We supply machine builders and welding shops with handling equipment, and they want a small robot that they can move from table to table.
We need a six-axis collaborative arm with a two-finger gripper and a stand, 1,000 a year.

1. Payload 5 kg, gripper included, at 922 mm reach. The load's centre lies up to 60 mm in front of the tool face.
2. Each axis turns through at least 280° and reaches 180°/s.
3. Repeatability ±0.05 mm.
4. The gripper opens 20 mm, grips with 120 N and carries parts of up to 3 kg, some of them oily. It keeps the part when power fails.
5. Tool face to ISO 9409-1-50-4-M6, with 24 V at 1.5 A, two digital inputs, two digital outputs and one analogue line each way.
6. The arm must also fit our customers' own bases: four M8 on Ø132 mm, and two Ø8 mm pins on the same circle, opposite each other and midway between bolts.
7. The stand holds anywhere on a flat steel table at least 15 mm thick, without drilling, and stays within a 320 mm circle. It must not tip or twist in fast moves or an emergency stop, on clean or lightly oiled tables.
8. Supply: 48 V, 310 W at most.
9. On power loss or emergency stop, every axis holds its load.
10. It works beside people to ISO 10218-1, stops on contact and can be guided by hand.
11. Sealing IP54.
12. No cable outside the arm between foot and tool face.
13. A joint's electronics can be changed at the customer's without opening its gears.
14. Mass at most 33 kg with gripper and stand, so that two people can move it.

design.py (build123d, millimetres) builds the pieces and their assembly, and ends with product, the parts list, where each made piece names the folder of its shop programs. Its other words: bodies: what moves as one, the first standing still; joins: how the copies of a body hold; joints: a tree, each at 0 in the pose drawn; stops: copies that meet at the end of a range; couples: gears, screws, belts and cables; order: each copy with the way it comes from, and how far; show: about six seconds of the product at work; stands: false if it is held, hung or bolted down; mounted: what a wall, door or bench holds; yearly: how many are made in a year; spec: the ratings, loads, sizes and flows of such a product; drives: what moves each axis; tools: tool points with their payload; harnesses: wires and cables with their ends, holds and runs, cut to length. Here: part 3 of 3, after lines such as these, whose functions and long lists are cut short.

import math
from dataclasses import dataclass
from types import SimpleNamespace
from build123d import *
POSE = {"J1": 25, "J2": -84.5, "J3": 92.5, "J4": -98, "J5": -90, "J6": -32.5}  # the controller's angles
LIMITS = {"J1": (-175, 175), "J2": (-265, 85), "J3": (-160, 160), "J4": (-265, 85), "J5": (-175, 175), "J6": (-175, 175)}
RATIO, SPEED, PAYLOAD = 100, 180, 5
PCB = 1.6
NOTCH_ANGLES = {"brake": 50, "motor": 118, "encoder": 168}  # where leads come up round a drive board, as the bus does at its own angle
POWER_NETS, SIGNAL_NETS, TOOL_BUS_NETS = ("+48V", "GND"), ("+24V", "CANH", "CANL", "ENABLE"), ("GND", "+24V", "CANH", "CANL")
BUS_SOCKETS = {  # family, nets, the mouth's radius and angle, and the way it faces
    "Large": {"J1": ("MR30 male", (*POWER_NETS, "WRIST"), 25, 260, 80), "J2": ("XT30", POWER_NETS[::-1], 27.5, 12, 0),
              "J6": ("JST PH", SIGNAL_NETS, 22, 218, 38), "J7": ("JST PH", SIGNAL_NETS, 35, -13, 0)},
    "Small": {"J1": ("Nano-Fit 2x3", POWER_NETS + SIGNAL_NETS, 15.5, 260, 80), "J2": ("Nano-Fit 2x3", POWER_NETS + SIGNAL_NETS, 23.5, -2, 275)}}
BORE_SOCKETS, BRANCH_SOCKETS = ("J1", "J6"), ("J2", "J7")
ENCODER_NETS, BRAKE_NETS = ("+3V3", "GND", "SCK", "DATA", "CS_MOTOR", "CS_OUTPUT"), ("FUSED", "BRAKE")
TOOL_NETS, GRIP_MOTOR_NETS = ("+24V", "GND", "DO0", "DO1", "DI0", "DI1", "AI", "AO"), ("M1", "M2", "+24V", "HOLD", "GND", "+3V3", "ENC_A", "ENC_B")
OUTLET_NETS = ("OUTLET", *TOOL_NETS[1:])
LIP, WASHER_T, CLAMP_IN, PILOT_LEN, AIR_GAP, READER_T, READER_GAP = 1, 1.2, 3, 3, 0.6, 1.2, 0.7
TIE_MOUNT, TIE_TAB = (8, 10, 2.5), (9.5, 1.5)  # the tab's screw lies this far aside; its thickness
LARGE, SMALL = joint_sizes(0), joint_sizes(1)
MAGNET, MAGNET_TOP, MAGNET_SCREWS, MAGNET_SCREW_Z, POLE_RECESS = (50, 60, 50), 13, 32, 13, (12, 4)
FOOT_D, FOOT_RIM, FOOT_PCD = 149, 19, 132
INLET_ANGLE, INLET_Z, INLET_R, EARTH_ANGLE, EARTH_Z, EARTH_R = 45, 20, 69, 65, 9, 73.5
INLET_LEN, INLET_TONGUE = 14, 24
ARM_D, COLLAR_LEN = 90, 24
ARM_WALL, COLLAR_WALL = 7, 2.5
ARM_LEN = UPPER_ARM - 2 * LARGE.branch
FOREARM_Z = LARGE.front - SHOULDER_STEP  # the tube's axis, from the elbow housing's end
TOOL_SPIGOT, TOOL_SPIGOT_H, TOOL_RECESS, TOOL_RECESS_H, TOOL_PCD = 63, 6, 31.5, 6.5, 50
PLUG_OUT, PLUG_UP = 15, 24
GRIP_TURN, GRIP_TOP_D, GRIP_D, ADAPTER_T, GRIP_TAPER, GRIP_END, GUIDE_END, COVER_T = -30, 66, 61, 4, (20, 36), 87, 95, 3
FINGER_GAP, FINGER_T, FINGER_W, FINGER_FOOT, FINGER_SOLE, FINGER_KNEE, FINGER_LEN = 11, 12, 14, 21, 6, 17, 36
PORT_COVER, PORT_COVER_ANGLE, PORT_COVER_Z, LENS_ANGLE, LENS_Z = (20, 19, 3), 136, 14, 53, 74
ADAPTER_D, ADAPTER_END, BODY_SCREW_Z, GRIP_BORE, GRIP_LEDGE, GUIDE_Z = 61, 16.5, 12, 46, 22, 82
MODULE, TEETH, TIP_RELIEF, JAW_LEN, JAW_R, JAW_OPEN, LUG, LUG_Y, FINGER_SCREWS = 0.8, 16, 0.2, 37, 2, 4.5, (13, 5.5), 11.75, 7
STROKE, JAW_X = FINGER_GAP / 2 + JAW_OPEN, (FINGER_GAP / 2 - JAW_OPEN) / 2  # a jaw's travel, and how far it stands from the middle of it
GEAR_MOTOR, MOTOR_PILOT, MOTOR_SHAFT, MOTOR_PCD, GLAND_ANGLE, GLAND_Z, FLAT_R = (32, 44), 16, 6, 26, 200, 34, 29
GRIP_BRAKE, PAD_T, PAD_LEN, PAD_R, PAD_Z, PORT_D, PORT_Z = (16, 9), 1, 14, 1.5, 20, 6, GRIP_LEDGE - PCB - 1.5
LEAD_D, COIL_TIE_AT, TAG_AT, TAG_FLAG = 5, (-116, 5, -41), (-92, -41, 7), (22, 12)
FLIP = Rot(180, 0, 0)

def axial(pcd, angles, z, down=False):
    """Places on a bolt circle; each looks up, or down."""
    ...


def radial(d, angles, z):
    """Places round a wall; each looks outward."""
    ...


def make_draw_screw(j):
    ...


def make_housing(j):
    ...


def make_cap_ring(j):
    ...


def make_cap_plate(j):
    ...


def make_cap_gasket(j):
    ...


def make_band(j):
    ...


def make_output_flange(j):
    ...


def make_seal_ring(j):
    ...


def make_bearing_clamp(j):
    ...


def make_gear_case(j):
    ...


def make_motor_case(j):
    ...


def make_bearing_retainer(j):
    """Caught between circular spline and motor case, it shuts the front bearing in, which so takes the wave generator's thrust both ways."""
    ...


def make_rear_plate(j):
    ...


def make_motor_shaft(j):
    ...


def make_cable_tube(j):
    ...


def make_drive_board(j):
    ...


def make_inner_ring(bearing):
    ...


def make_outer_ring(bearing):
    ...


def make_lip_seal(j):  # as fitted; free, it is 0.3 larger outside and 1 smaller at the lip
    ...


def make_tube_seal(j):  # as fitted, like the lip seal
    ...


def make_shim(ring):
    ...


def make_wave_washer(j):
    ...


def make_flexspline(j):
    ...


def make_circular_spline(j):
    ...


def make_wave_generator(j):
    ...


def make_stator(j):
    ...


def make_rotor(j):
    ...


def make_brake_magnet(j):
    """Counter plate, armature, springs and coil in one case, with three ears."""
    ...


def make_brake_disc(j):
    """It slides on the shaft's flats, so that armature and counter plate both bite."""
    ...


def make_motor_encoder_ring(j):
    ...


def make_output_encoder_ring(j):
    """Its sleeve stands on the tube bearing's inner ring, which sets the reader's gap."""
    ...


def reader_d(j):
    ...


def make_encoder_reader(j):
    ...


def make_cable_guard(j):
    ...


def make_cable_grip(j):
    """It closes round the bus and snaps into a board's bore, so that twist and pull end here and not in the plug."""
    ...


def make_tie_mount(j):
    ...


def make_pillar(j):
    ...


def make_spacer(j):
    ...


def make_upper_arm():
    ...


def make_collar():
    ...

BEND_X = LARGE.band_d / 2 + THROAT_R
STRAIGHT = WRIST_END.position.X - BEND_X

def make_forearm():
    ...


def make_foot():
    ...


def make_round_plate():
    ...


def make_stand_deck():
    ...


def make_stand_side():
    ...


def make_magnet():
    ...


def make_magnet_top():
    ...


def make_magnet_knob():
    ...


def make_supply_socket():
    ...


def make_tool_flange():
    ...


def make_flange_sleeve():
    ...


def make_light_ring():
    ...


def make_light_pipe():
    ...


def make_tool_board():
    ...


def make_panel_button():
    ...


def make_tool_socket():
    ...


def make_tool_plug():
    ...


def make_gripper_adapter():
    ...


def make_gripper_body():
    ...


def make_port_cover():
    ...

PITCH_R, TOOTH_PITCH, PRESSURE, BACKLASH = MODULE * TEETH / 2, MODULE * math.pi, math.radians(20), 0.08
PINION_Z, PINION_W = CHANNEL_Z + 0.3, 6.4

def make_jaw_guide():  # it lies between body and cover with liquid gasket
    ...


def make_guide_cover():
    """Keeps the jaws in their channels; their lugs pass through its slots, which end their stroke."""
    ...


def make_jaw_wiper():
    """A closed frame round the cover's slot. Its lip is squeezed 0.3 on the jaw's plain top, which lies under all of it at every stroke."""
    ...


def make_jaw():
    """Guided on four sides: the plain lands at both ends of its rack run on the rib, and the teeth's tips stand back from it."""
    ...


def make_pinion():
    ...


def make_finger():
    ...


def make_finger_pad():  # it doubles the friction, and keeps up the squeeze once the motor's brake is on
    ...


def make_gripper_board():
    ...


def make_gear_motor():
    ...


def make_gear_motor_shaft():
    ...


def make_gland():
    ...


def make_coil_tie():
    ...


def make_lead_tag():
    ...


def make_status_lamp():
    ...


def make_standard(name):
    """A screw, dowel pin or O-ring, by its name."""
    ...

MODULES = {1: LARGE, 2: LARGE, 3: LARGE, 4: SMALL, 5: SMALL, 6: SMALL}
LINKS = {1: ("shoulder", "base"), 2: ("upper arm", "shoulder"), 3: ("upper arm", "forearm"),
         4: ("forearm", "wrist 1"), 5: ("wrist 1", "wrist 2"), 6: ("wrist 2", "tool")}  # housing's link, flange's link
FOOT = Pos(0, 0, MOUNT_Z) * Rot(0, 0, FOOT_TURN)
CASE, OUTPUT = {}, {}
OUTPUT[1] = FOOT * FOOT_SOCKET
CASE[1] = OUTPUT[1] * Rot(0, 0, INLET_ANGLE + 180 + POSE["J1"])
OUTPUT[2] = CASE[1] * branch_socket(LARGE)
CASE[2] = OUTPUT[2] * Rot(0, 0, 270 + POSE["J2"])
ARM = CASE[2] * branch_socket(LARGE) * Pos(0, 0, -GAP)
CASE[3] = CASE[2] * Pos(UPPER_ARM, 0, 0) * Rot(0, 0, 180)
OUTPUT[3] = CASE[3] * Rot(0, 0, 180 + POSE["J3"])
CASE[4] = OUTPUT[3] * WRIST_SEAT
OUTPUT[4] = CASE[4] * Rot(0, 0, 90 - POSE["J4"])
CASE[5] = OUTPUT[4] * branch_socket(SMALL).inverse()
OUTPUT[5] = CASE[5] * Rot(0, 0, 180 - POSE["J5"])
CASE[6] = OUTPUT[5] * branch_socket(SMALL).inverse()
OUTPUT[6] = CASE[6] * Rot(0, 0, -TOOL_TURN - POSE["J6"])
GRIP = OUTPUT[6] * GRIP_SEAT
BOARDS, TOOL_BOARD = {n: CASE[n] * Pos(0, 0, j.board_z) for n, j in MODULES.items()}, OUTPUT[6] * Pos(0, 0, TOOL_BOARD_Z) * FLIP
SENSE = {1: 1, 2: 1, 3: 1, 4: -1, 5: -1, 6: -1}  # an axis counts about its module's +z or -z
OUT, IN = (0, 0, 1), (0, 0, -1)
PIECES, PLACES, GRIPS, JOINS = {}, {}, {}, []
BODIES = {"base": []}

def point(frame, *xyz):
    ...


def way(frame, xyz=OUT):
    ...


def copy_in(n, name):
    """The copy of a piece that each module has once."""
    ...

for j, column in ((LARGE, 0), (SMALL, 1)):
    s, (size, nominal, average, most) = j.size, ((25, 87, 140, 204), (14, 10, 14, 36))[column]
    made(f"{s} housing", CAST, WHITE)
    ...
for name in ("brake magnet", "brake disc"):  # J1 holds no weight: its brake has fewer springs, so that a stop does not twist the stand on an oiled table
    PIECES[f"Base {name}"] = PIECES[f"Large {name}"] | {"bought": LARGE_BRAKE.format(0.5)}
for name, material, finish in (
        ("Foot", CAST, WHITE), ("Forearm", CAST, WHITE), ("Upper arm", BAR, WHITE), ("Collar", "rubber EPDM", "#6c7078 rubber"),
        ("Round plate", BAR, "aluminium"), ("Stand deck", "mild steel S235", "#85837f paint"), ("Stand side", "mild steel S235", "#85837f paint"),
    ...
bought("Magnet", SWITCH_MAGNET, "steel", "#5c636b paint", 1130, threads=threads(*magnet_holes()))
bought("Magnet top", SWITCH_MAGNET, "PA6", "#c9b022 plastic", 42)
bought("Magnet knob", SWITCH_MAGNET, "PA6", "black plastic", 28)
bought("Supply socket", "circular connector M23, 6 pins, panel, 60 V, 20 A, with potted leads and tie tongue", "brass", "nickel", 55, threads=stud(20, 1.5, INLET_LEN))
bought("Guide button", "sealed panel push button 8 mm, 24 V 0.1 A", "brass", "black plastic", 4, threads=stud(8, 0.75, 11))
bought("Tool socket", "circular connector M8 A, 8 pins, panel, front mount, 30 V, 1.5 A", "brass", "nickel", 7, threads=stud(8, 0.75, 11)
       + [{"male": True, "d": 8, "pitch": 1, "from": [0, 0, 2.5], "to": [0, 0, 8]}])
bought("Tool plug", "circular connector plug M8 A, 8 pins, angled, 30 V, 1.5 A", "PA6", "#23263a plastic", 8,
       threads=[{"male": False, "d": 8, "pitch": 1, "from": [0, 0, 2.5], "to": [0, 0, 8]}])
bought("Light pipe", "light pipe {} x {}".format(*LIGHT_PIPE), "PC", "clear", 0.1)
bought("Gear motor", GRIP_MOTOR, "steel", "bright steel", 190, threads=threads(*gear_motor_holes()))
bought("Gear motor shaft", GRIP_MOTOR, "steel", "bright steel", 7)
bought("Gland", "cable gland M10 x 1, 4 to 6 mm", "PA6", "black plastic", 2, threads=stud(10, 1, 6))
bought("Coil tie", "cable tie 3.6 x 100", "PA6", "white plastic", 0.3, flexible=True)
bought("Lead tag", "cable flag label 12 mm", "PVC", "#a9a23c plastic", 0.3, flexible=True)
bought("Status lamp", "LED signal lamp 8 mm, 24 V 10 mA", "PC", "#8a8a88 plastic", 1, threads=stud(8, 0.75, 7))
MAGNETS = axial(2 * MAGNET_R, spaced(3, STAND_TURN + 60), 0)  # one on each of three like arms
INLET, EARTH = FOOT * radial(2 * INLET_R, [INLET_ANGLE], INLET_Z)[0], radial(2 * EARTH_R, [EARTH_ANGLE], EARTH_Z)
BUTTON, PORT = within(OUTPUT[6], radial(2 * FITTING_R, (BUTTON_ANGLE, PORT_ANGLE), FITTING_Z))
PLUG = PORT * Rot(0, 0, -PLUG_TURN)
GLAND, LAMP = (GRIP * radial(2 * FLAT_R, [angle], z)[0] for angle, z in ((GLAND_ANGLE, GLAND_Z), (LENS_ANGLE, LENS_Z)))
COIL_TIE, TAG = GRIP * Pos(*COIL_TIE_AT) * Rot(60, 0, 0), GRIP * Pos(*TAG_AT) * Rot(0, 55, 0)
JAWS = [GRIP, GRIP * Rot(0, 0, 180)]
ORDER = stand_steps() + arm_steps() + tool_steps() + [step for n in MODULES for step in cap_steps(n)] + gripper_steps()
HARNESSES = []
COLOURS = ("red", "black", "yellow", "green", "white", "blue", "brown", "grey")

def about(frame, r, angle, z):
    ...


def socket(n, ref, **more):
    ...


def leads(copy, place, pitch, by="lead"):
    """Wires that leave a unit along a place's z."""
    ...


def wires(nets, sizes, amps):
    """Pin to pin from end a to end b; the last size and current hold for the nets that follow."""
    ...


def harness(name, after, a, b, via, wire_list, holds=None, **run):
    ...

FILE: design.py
for n, j in MODULES.items():
    case, board, stator, column = CASE[n], copy_in(n, "drive board"), copy_in(n, "stator"), j is SMALL
    motor, brake, encoder = (NOTCH_ANGLES[name] for name in ("motor", "brake", "encoder"))
    harness(f"J{n} motor leads", stator, leads(stator, case * axial(2 * j.lead_r, [motor], j.coil_top)[0], (2, 1.4)[column]), socket(n, "J3", after=board),
            [(43, 36)[column], about(case, j.notch_r + (5, 3.5)[column], motor, j.board_z)], wires("UVW", [("AWG16 PTFE", "AWG22 PTFE")[column]], [(12, 1.7)[column]]))
    harness(f"J{n} brake leads", board, leads(copy_in(n, "brake magnet"), case * radial(j.brake_d, [brake], j.brake_z + j.brake_h - 3)[0], 1), socket(n, "J5"),
            [24, about(case, j.notch_r + 3.5, brake, j.board_z)], wires(BRAKE_NETS, ["AWG28 PTFE"], [(0.13, 0.07)[column]]))
    harness(f"J{n} encoder lead", board, leads(copy_in(n, "encoder reader"), case * radial(reader_d(j), [encoder], j.reader_z + READER_T / 2)[0], 0.8), socket(n, "J4"),
            [20, about(case, j.notch_r + 3.5, encoder, j.board_z - 0.5)], wires(ENCODER_NETS, ["AWG30 PTFE"], [0.05, 0.05, 0.01]))


def through_bore(n):
    """From a module's output flange up its cable tube."""
    j = MODULES[n]
    return [point(CASE[n], 0, 0, z) for z in (j.dish_z - 2, j.front)]


def bus_end(hold, how, tails):
    """One end of a bus: its hold, and the tails beyond it, each as name, end, nets and way from the hold."""
    return SimpleNamespace(hold=hold, holds={hold: how}, ends={name: end for name, end, _, _ in tails}, runs=[[hold, *via, name] for name, _, _, via in tails],
                           pins={net: f"{name}.{k}" for name, _, nets, _ in tails for k, net in enumerate(nets, 1)})


def gripped(board, place):
    return {"by": GRIPS[board], "at": point(place, 0, 0, PCB / 2), "along": way(place), "after": GRIPS[board]}


def bore_end(n, after):
    """The large joints' plugs pass through the cable tube; the wrist's contacts are threaded, then pushed into their housing."""
    j, sockets = MODULES[n], BUS_SOCKETS[MODULES[n].size]
    return bus_end(f"grip {n}", gripped(copy_in(n, "drive board"), BOARDS[n]),
                   [(f"{ref} of {n}", socket(n, ref, after=after, fitted_in_place=j is SMALL), sockets[ref][1], [length])
                    for ref, length in zip(BORE_SOCKETS, ((20, 23), (12,))[j is SMALL])])


def branch_end(n, **more):
    """From the tie on the motor case up through the board's notch."""
    j, sockets = MODULES[n], BUS_SOCKETS[MODULES[n].size]
    tie = {"tie": copy_in(n, "tie mount"), "at": point(CASE[n], j.motor_case_d / 2 + TIE_MOUNT[2] + (2.3, 1.8)[j is SMALL], 0, j.tie_z), "along": way(CASE[n])}
    return bus_end(f"tie {n}", tie, [(f"{ref} of {n}", socket(n, ref, **more), sockets[ref][1], [length, about(CASE[n], j.notch_r + out, j.bus_angle + aside, j.board_z)])
                                     for ref, (length, out, aside) in zip(BRANCH_SOCKETS, (((45, 5, 7), (45, 5, -10)), ((41, 3, 0),))[j is SMALL])])


def bus(name, after, a, via, b, size, amps, holds=None, rail="+48V", **run):
    """Loose, fine-stranded wires and a twisted pair for CAN, laid straight at the middle of a joint's range, so that each twists alone."""
    enable = min(amps / 12, 0.75)
    loads = {"+48V": amps, "GND": amps + 1.7 + enable, "+24V": 1.7, "ENABLE": enable}
    wire_list = [[net, a.pins[net], b.pins[net], f"{size if net in POWER_NETS else 'AWG24'} PTFE flex {colour}", round(load, 2)]
                 for (net, load), colour in zip(loads.items(), COLOURS) if net in a.pins]
    if rail != "+48V":
        wire_list[0][0], wire_list[0][2] = f"+48V>{rail}", b.pins[rail]
    start, end = (side.pins["CANH"].split(".")[0] for side in (a, b))
    pair = {"kind": CAN_PAIR, "d": CAN_D, "from": start, "to": end,
            "cores": [[net, *(side.pins[net].split(".")[1] for side in (a, b)), colour, 0.05] for net, colour in (("CANH", "white"), ("CANL", "blue"))]}
    HARNESSES.append({"name": name + " bus", "after": after, "ends": a.ends | b.ends, "holds": a.holds | b.holds | (holds or {}),
                      "runs": [*a.runs, {"via": [a.hold, *via, b.hold], **run}, *b.runs], "wires": wire_list, "cables": [pair]})


# Twist along the axis: at most 1470 degrees a metre in a large joint and 1950 in a small one, which tilts a wire's outer strands by one degree
HEAVY, LIGHT = "AWG16", "AWG20"
CAN_PAIR, CAN_D = "2x0.14 twisted pair, PTFE, torsion-rated robot cable", 1.6  # two thin-walled cores without a jacket; one turn in 15 mm, untwisted for 10 mm at most at a plug
INLET_END = bus_end("tie", {"tie": "Supply socket-1", "at": point(INLET, 0, 0, 4 - INLET_LEN - INLET_TONGUE), "along": way(INLET)},
                    [("inlet", leads("Supply socket-1", INLET * Pos(0, 0, -INLET_LEN) * FLIP, 2.2), POWER_NETS + SIGNAL_NETS, [20])])
TOOL_END = bus_end("grip", gripped("Tool board-1", TOOL_BOARD), [("tool", {"board": "Tool board-1", "ref": "J1"}, TOOL_BUS_NETS, [11])])
ARM_TAPES = {name: {"by": "tape", "on": "Upper arm-1", "at": point(ARM, 0, ARM_D / 2 - ARM_WALL - 2.8, z), "along": way(ARM), "after": "@upper arm tube"}
             for name, z in (("inner tape", ARM_LEN - 170), ("outer tape", ARM_LEN - 55))}
bus("Foot", "Supply socket-1", INLET_END, [217, about(FOOT, 9, INLET_ANGLE, INLET_Z + 14), *through_bore(1)], bore_end(1, "@J1"), HEAVY, 12.5)
bus("Shoulder", copy_in(1, "drive board"), branch_end(1), [163, *through_bore(2)], bore_end(2, "@J2"), HEAVY, 12.5)
# the loop in the tube's mouth lets the elbow module stand 120 mm off while it is tied and plugged
bus("Upper arm", copy_in(2, "drive board"), branch_end(2),
    [161, point(ARM, 0, 0, 5), "inner tape", 117, "outer tape", 210, *(about(ARM, 28, 90 + 60 * k, ARM_LEN - 42 + 6 * k) for k in range(1, 6)), point(ARM, 8, 10, ARM_LEN + 5)],
    branch_end(3, after="@J3"), HEAVY, 12.5, ARM_TAPES, cover="braid")
bus("Forearm", copy_in(4, "drive board"), branch_end(4),
    [547, *(point(OUTPUT[3], x, 0, z) for x, z in ((BEND_X + STRAIGHT, FOREARM_Z), (BEND_X, FOREARM_Z), (20, FOREARM_Z + 22))), *through_bore(3)], bore_end(3, "@J4"), LIGHT, 3.6, rail="WRIST")
for n, amps in ((5, 2.4), (6, 1.2)):
    bus(f"Wrist {n - 4}", copy_in(n, "drive board"), branch_end(n), [119, *through_bore(n - 1)], bore_end(n - 1, f"@J{n}"), LIGHT, amps)
bus("Tool", "Tool board-1", TOOL_END, [111, *through_bore(6)], bore_end(6, "Tool board-1"), "AWG22", 0)


def led(frame, *points):
    return [point(frame, *p) for p in points]


# long enough to plug in before the flange, or the gripper's board, goes on
WIRE_R = (GEAR_MOTOR[0] + GRIP_BORE) / 4
TOOL_WIRES = wires(TOOL_NETS, ["AWG26 PTFE"], [1.5, 1.5, 0.05])
harness("Tool socket leads", "Tool board-1", leads("Tool socket-1", PORT * Pos(0, 0, -11) * FLIP, 0.9), {"board": "Tool board-1", "ref": "J2", "fitted_in_place": True, "keyed": "shut in the tool flange, it reaches no other socket"},
        [75, *led(OUTPUT[6], (-12, 1, -30), (2, -10, -31), (13, -3, -31), (7, 8, -31))], wires(OUTLET_NETS, ["AWG26 PTFE"], [1.5, 1.5, 0.05]))
harness("Button leads", "Tool board-1", leads("Guide button-1", BUTTON * Pos(0, 0, -11) * FLIP, 2), {"board": "Tool board-1", "ref": "J3"},
        [70, *led(OUTPUT[6], (2, -18, -26), (10, -6, -24), (2, 0, -24), (-7, -6, -25), (-12, -2, -26))], wires(("BUTTON", "GND"), ["AWG28 PTFE"], [0.01]))
harness("Gripper motor leads", "@gripper drive", leads("Gear motor-1", GRIP * radial(GRIP_BRAKE[0], [140], GUIDE_Z - GEAR_MOTOR[1] - 4)[0], 0.9), {"board": "Gripper board-1", "ref": "J2"},
        [65, *(about(GRIP, WIRE_R, angle, z) for angle, z in ((140, 39), (135, 50), (100, 51), (90, 40)))], wires(GRIP_MOTOR_NETS, ["AWG26 PTFE"], [0.4, 0.4, 0.05]))
harness("Gripper lamp leads", "@gripper drive", leads("Status lamp-1", LAMP * Pos(0, 0, -7) * FLIP, 2), {"board": "Gripper board-1", "ref": "J3"},
        [110, *(about(GRIP, WIRE_R, LENS_ANGLE - turn, z) for turn, z in ((15, 72), (80, 68), (130, 58), (100, 46), (55, 40)))], wires(("+24V", "LAMP"), ["AWG28 PTFE"], [0.01]))

# the gripper's lead: its spare length stands beside the wrist in a tied coil, which is taped to the gripper's side so that it cannot swing into J5's barrel
COIL_TAPE = GRIP * radial(GRIP_TOP_D + LEAD_D, [180], GRIP_TAPER[0])[0]

HARNESSES.append({
    "name": "Gripper lead", "after": "@gripper drive",
    "ends": {"plug": {"on": "Tool socket-1", "drawn": "Tool plug-1", "by": "M8 8", "at": point(PLUG, -PLUG_UP, 0, PLUG_OUT), "out": way(PLUG, (-1, 0, 0)), "after": "Tool plug-1"},
             "a": {"on": "Gland-1", "by": "strip", "at": point(GLAND, 0, 0, -10), "along": way(GLAND, IN)},
             "b": {"board": "Gripper board-1", "ref": "J1", "fitted_in_place": True}},
    "holds": {name: {"by": by, "at": point(frame, x, 0, z), "along": way(frame), **({} if name == "gland" else {"after": by})} for name, by, frame, x, z in (
        ("inner turn", "Coil tie-1", COIL_TIE, LEAD_D / 2, 0), ("outer turn", "Coil tie-1", COIL_TIE, -LEAD_D / 2, 0), ("tag", "Lead tag-1", TAG, 0, 0), ("gland", "Gland-1", GLAND, 0, 2))}
    | {"tape": {"by": "tape", "on": "Gripper body-1", "at": point(COIL_TAPE, 0, 0, 0.1), "along": way(COIL_TAPE, (0, 1, 0)), "after": "Coil tie-1"}},
    "runs": [["plug", 116, *led(GRIP, (-54, 49, -37), (-73, 55, -44), (-96, 44, -49), (-111, 25, -48)), "inner turn",
              146, *led(GRIP, (-109, -22, -27), (-74, -38, 6), (-51, -26, 19)), "tape", 160, *led(GRIP, (-41, 28, 8), (-58, 46, -12), (-77, 48, -32), (-104, 34, -46)), "outer turn",
              76, *led(GRIP, (-116, -22, -22)), "tag", 76, *led(GRIP, (-60, -27, 28)), "gland", 12, "a"],
             ["a", 75, about(GRIP, 13, 215, 33), *(about(GRIP, WIRE_R, angle, z) for angle, z in ((232, 40), (238, 52), (272, 52), (278, 40))), "b"]],
    "wires": TOOL_WIRES,
    "cables": [{"kind": "8x0.14 robot cable", "d": LEAD_D, "from": "plug", "to": "a",
                "cores": [[net, str(k), str(k), size.split()[-1], amps] for k, (net, _, _, size, amps) in enumerate(TOOL_WIRES, 1)]}]})

# ================================================================ motion
CHAIN = ["base", "shoulder", "upper arm", "forearm", "wrist 1", "wrist 2", "tool"]
JOINTS, COUPLES, DRIVES = [], [], []
for n, j in MODULES.items():
    name, axis = f"J{n}", {"type": "hinge", "at": point(CASE[n], 0, 0, j.cross_z + j.cross[2] / 2), "axis": way(CASE[n], (0, 0, SENSE[n]))}
    JOINTS += [{"name": name, "on": CHAIN[n - 1], "moves": CHAIN[n], **axis, "range": [limit - POSE[name] for limit in LIMITS[name]]},
               {"name": f"{name} motor", "on": LINKS[n][0], "moves": f"{name} rotor", **axis}]
    COUPLES.append({"follows": f"{name} motor", "drive": name, "ratio": RATIO if LINKS[n][0] == CHAIN[n] else -RATIO,
                    "between": [copy_in(n, "wave generator"), copy_in(n, "flexspline")], "unit": True})
    DRIVES.append({"joint": name, "by": [copy_in(n, "stator"), copy_in(n, "rotor")], "rated": j.rated, "peak": j.peak, "speed": SPEED, "brake": True})
# 2.25 N m push each rack with 176 N; wiper and guide leave 120 N at each pad, and the board's current limit allows 140.
GRIP_TORQUE, GRIP_FORCE = 2.25, 120
JAW_RATE = math.radians(PITCH_R)  # mm a degree of the pinion
GRIP_SHUT, GRIP_OPEN = -FINGER_GAP / 2 / JAW_RATE, JAW_OPEN / JAW_RATE
JOINTS.append({"name": "grip", "type": "hinge", "on": "tool", "moves": "pinion", "at": point(GRIP, 0, 0, GUIDE_Z), "axis": way(GRIP, IN), "range": [GRIP_SHUT, GRIP_OPEN]})
DRIVES.append({"joint": "grip", "by": ["Gear motor-1", "Gear motor shaft-1"], "rated": GRIP_TORQUE, "peak": 2.6, "speed": 108, "brake": True})
for k, frame in enumerate(JAWS, 1):
    JOINTS.append({"name": f"finger {k}", "type": "slide", "on": "tool", "moves": f"jaw {k}", "at": point(frame, 0, LUG_Y, PINION_Z + PINION_W / 2),
                   "axis": way(frame, (1, 0, 0)), "range": [-FINGER_GAP / 2, JAW_OPEN]})
    COUPLES.append({"follows": f"finger {k}", "drive": "grip", "ratio": JAW_RATE, "between": [f"Jaw-{k}", "Pinion-1"]})
for k, place in enumerate(MAGNETS, 1):
    JOINTS.append({"name": f"magnet switch {k}", "type": "hinge", "on": "base", "moves": f"knob {k}", "at": point(place, 0, 0, MAGNET[2]), "axis": [0, 0, 1],
                   "range": [-180, 0], "holds_by": [f"Magnet knob-{k}", f"Magnet-{k}"]})  # off to on; its stops and lock lie inside the magnet


def copies(name, piece=None):
    piece = piece or make_standard(PIECES[name]["bought"])
    return [place * piece for place in PLACES[name]]


if __name__ == "__main__":
    assembly = Compound(children=[
        *copies("Large housing", make_housing(LARGE)),  # Large housing
        *copies("Large cap ring", make_cap_ring(LARGE)),  # Large cap ring
        *copies("Large cap plate", make_cap_plate(LARGE)),  # Large cap plate
        *copies("Large cap gasket", make_cap_gasket(LARGE)),  # Large cap gasket
        *copies("Large joint band", make_band(LARGE)),  # Large joint band
        *copies("Large output flange", make_output_flange(LARGE)),  # Large output flange
        *copies("Large seal ring", make_seal_ring(LARGE)),  # Large seal ring
        *copies("Large bearing clamp", make_bearing_clamp(LARGE)),  # Large bearing clamp
        *copies("Large gear case", make_gear_case(LARGE)),  # Large gear case
        *copies("Large motor case", make_motor_case(LARGE)),  # Large motor case
        *copies("Large bearing retainer", make_bearing_retainer(LARGE)),  # Large bearing retainer
        *copies("Large rear plate", make_rear_plate(LARGE)),  # Large rear plate
        *copies("Large motor shaft", make_motor_shaft(LARGE)),  # Large motor shaft
        *copies("Large cable tube", make_cable_tube(LARGE)),  # Large cable tube
        *copies("Large drive board", make_drive_board(LARGE)),  # Large drive board
        *copies("Large circular spline", make_circular_spline(LARGE)),  # Large circular spline
        *copies("Large flexspline", make_flexspline(LARGE)),  # Large flexspline
        *copies("Large wave generator", make_wave_generator(LARGE)),  # Large wave generator
        *copies("Large stator", make_stator(LARGE)),  # Large stator
        *copies("Large rotor", make_rotor(LARGE)),  # Large rotor
        *copies("Large brake magnet", make_brake_magnet(LARGE)),  # Large brake magnet
        *copies("Large brake disc", make_brake_disc(LARGE)),  # Large brake disc
        *copies("Large motor encoder ring", make_motor_encoder_ring(LARGE)),  # Large motor encoder ring
        *copies("Large output encoder ring", make_output_encoder_ring(LARGE)),  # Large output encoder ring
        *copies("Large encoder reader", make_encoder_reader(LARGE)),  # Large encoder reader
        *copies("Large lip seal", make_lip_seal(LARGE)),  # Large lip seal
        *copies("Large tube seal", make_tube_seal(LARGE)),  # Large tube seal
        *copies("Large O-ring"),  # Large O-ring
        *copies("Large inner shim", make_shim(LARGE.inner_shim)),  # Large inner shim
        *copies("Large outer shim", make_shim(LARGE.outer_shim)),  # Large outer shim
        *copies("Large wave washer", make_wave_washer(LARGE)),  # Large wave washer
        *copies("Large cable guard", make_cable_guard(LARGE)),  # Large cable guard
        *copies("Large cable grip", make_cable_grip(LARGE)),  # Large cable grip
        *copies("Large tie mount", make_tie_mount(LARGE)),  # Large tie mount
        *copies("Large spacer", make_spacer(LARGE)),  # Large spacer
        *copies("Large main bearing inner ring", make_inner_ring(LARGE.cross)),  # Large main bearing inner ring
        *copies("Large main bearing outer ring", make_outer_ring(LARGE.cross)),  # Large main bearing outer ring
        *copies("Large front bearing inner ring", make_inner_ring(LARGE.front_ball)),  # Large front bearing inner ring
        *copies("Large front bearing outer ring", make_outer_ring(LARGE.front_ball)),  # Large front bearing outer ring
        *copies("Large rear bearing inner ring", make_inner_ring(LARGE.rear_ball)),  # Large rear bearing inner ring
        *copies("Large rear bearing outer ring", make_outer_ring(LARGE.rear_ball)),  # Large rear bearing outer ring
        *copies("Large tube bearing inner ring", make_inner_ring(LARGE.tube_ball)),  # Large tube bearing inner ring
        *copies("Large tube bearing outer ring", make_outer_ring(LARGE.tube_ball)),  # Large tube bearing outer ring
        *copies("Large draw screw", make_draw_screw(LARGE)),  # Large draw screw
        *copies("Large pillar", make_pillar(LARGE)),  # Large pillar
        *copies("Base brake magnet", make_brake_magnet(LARGE)),  # Base brake magnet
        *copies("Base brake disc", make_brake_disc(LARGE)),  # Base brake disc
        *copies("Small housing", make_housing(SMALL)),  # Small housing
        *copies("Small cap ring", make_cap_ring(SMALL)),  # Small cap ring
        *copies("Small cap plate", make_cap_plate(SMALL)),  # Small cap plate
        *copies("Small cap gasket", make_cap_gasket(SMALL)),  # Small cap gasket
        *copies("Small joint band", make_band(SMALL)),  # Small joint band
        *copies("Small output flange", make_output_flange(SMALL)),  # Small output flange
        *copies("Small seal ring", make_seal_ring(SMALL)),  # Small seal ring
        *copies("Small bearing clamp", make_bearing_clamp(SMALL)),  # Small bearing clamp
        *copies("Small gear case", make_gear_case(SMALL)),  # Small gear case
        *copies("Small motor case", make_motor_case(SMALL)),  # Small motor case
        *copies("Small bearing retainer", make_bearing_retainer(SMALL)),  # Small bearing retainer
        *copies("Small rear plate", make_rear_plate(SMALL)),  # Small rear plate
        *copies("Small motor shaft", make_motor_shaft(SMALL)),  # Small motor shaft
        *copies("Small cable tube", make_cable_tube(SMALL)),  # Small cable tube
        *copies("Small drive board", make_drive_board(SMALL)),  # Small drive board
        *copies("Small circular spline", make_circular_spline(SMALL)),  # Small circular spline
        *copies("Small flexspline", make_flexspline(SMALL)),  # Small flexspline
        *copies("Small wave generator", make_wave_generator(SMALL)),  # Small wave generator
        *copies("Small stator", make_stator(SMALL)),  # Small stator
        *copies("Small rotor", make_rotor(SMALL)),  # Small rotor
        *copies("Small brake magnet", make_brake_magnet(SMALL)),  # Small brake magnet
        *copies("Small brake disc", make_brake_disc(SMALL)),  # Small brake disc
        *copies("Small motor encoder ring", make_motor_encoder_ring(SMALL)),  # Small motor encoder ring
        *copies("Small output encoder ring", make_output_encoder_ring(SMALL)),  # Small output encoder ring
        *copies("Small encoder reader", make_encoder_reader(SMALL)),  # Small encoder reader
        *copies("Small lip seal", make_lip_seal(SMALL)),  # Small lip seal
        *copies("Small tube seal", make_tube_seal(SMALL)),  # Small tube seal
        *copies("Small O-ring"),  # Small O-ring
        *copies("Small inner shim", make_shim(SMALL.inner_shim)),  # Small inner shim
        *copies("Small outer shim", make_shim(SMALL.outer_shim)),  # Small outer shim
        *copies("Small wave washer", make_wave_washer(SMALL)),  # Small wave washer
        *copies("Small cable guard", make_cable_guard(SMALL)),  # Small cable guard
        *copies("Small cable grip", make_cable_grip(SMALL)),  # Small cable grip
        *copies("Small tie mount", make_tie_mount(SMALL)),  # Small tie mount
        *copies("Small spacer", make_spacer(SMALL)),  # Small spacer
        *copies("Small main bearing inner ring", make_inner_ring(SMALL.cross)),  # Small main bearing inner ring
        *copies("Small main bearing outer ring", make_outer_ring(SMALL.cross)),  # Small main bearing outer ring
        *copies("Small front bearing inner ring", make_inner_ring(SMALL.front_ball)),  # Small front bearing inner ring
        *copies("Small front bearing outer ring", make_outer_ring(SMALL.front_ball)),  # Small front bearing outer ring
        *copies("Small rear bearing inner ring", make_inner_ring(SMALL.rear_ball)),  # Small rear bearing inner ring
        *copies("Small rear bearing outer ring", make_outer_ring(SMALL.rear_ball)),  # Small rear bearing outer ring
        *copies("Small tube bearing inner ring", make_inner_ring(SMALL.tube_ball)),  # Small tube bearing inner ring
        *copies("Small tube bearing outer ring", make_outer_ring(SMALL.tube_ball)),  # Small tube bearing outer ring
        *copies("Small draw screw", make_draw_screw(SMALL)),  # Small draw screw
        *copies("Small pillar", make_pillar(SMALL)),  # Small pillar
        *copies("Foot", make_foot()),  # Foot
        *copies("Forearm", make_forearm()),  # Forearm
        *copies("Upper arm", make_upper_arm()),  # Upper arm
        *copies("Collar", make_collar()),  # Collar
        *copies("Round plate", make_round_plate()),  # Round plate
        *copies("Stand deck", make_stand_deck()),  # Stand deck
        *copies("Stand side", make_stand_side()),  # Stand side
        *copies("Tool flange", make_tool_flange()),  # Tool flange
        *copies("Flange sleeve", make_flange_sleeve()),  # Flange sleeve
        *copies("Light ring", make_light_ring()),  # Light ring
        *copies("Tool board", make_tool_board()),  # Tool board
        *copies("Gripper adapter", make_gripper_adapter()),  # Gripper adapter
        *copies("Gripper body", make_gripper_body()),  # Gripper body
        *copies("Port cover", make_port_cover()),  # Port cover
        *copies("Jaw guide", make_jaw_guide()),  # Jaw guide
        *copies("Guide cover", make_guide_cover()),  # Guide cover
        *copies("Jaw wiper", make_jaw_wiper()),  # Jaw wiper
        *copies("Jaw", make_jaw()),  # Jaw
        *copies("Pinion", make_pinion()),  # Pinion
        *copies("Finger", make_finger()),  # Finger
        *copies("Finger pad", make_finger_pad()),  # Finger pad
        *copies("Gripper board", make_gripper_board()),  # Gripper board
        *copies("Magnet", make_magnet()),  # Magnet
        *copies("Magnet top", make_magnet_top()),  # Magnet top
        *copies("Magnet knob", make_magnet_knob()),  # Magnet knob
        *copies("Supply socket", make_supply_socket()),  # Supply socket
        *copies("Guide button", make_panel_button()),  # Guide button
        *copies("Tool socket", make_tool_socket()),  # Tool socket
        *copies("Tool plug", make_tool_plug()),  # Tool plug
        *copies("Light pipe", make_light_pipe()),  # Light pipe
        *copies("Gear motor", make_gear_motor()),  # Gear motor
        *copies("Gear motor shaft", make_gear_motor_shaft()),  # Gear motor shaft
        *copies("Gland", make_gland()),  # Gland
        *copies("Coil tie", make_coil_tie()),  # Coil tie
        *copies("Lead tag", make_lead_tag()),  # Lead tag
        *copies("Status lamp", make_status_lamp()),  # Status lamp
        *copies("Button screw M2.5x10"),  # Button screw M2.5x10
        *copies("Button screw M2.5x5"),  # Button screw M2.5x5
        *copies("Button screw M2.5x6"),  # Button screw M2.5x6
        *copies("Button screw M3x10"),  # Button screw M3x10
        *copies("Button screw M3x16"),  # Button screw M3x16
        *copies("Button screw M4x8"),  # Button screw M4x8
        *copies("Button screw M6x12"),  # Button screw M6x12
        *copies("Cap screw M2.5x10"),  # Cap screw M2.5x10
        *copies("Cap screw M2x10"),  # Cap screw M2x10
        *copies("Cap screw M3x10"),  # Cap screw M3x10
        *copies("Cap screw M3x16"),  # Cap screw M3x16
        *copies("Cap screw M3x22"),  # Cap screw M3x22
        *copies("Cap screw M3x8"),  # Cap screw M3x8
        *copies("Cap screw M4x10"),  # Cap screw M4x10
        *copies("Cap screw M4x12"),  # Cap screw M4x12
        *copies("Cap screw M4x30"),  # Cap screw M4x30
        *copies("Cap screw M4x35"),  # Cap screw M4x35
        *copies("Cap screw M6x12"),  # Cap screw M6x12
        *copies("Cap screw M6x20"),  # Cap screw M6x20
        *copies("Cap screw M8x30"),  # Cap screw M8x30
        *copies("Countersunk screw M2.5x10"),  # Countersunk screw M2.5x10
        *copies("Countersunk screw M2.5x8"),  # Countersunk screw M2.5x8
        *copies("Countersunk screw M2x6"),  # Countersunk screw M2x6
        *copies("Countersunk screw M2x8"),  # Countersunk screw M2x8
        *copies("Countersunk screw M3x8"),  # Countersunk screw M3x8
        *copies("Countersunk screw M6x20"),  # Countersunk screw M6x20
        *copies("Set screw M2x10"),  # Set screw M2x10
        *copies("Set screw M2x3"),  # Set screw M2x3
        *copies("Dowel pin 3x6"),  # Dowel pin 3x6
        *copies("Dowel pin 6x10"),  # Dowel pin 6x10
        *copies("Dowel pin 8x16"),  # Dowel pin 8x16
    ])

product = {
    "name": "Six-axis collaborative arm, 5 kg, with gripper and magnetic stand",
    "yearly": 1000,
    "pieces": PIECES,
    "bodies": BODIES,
    "joins": JOINS,
    "joints": JOINTS,
    "couples": COUPLES,
    "drives": DRIVES,
    "stops": [{"joint": f"finger {k}", "at": at, "between": [f"Jaw-{k}", "Guide cover-1"]} for k in (1, 2) for at in (-FINGER_GAP / 2, JAW_OPEN)],
    "tools": [{"on": "Tool flange-1", "at": point(GRIP, 0, 0, 0), "payload_kg": PAYLOAD}],  # with its centre within 70 mm of the face; 3.5 kg in the fingers
    "harnesses": HARNESSES,
    "order": ORDER,
    "stands": False,
    # Switched on, on a flat steel table, the magnets hold 440 N m against tipping; J2's brake gives 200. Against twisting they hold by friction alone,
    # as on all such stands: 138 N m on a degreased table (mu 0.15) and 92 on an oiled one (0.10). J1's brake gives 50, and of the
    # drive's 150 N m peak 125 would reach the stand: on it the controller ramps J1 over 0.5 s or more, which asks 63 N m with 5 kg at full reach.
    "mounted": ["Magnet-1", "Magnet-2", "Magnet-3"],
    "spec": {"grams": 29000,
             "volts": 48, "watts": 310, "ip": 54, "mates": [["Tool flange-1", f"PCD {TOOL_PCD}"], ["Foot-1", f"PCD {FOOT_PCD}"]],
             "work": [{"drive": "grip", "by": "motor", "out": "finger 1", "travel": STROKE, "newtons": GRIP_FORCE, "rated": 1000 * GRIP_TORQUE}]},
    "show": [
        {"move": {"J1": -20, "J2": 25, "J3": 12, "J4": -37, "J6": 20, "grip": GRIP_OPEN}, "seconds": 1.4},
        {"move": {"grip": GRIP_SHUT / 2}, "seconds": 0.7},
        {"move": {"J1": 30, "J2": -10, "J3": 5, "J4": 5, "J6": -20}, "seconds": 1.1},
        {"move": {"J1": 110, "J2": 20, "J3": -15, "J4": -5, "J5": 90, "J6": -60}, "seconds": 1.5},
        {"move": {"grip": GRIP_OPEN}, "seconds": 0.7},
        {"move": {"J1": 0, "J2": 0, "J3": 0, "J4": 0, "J5": 0, "J6": 0, "grip": 0}, "seconds": 1.6}],
}
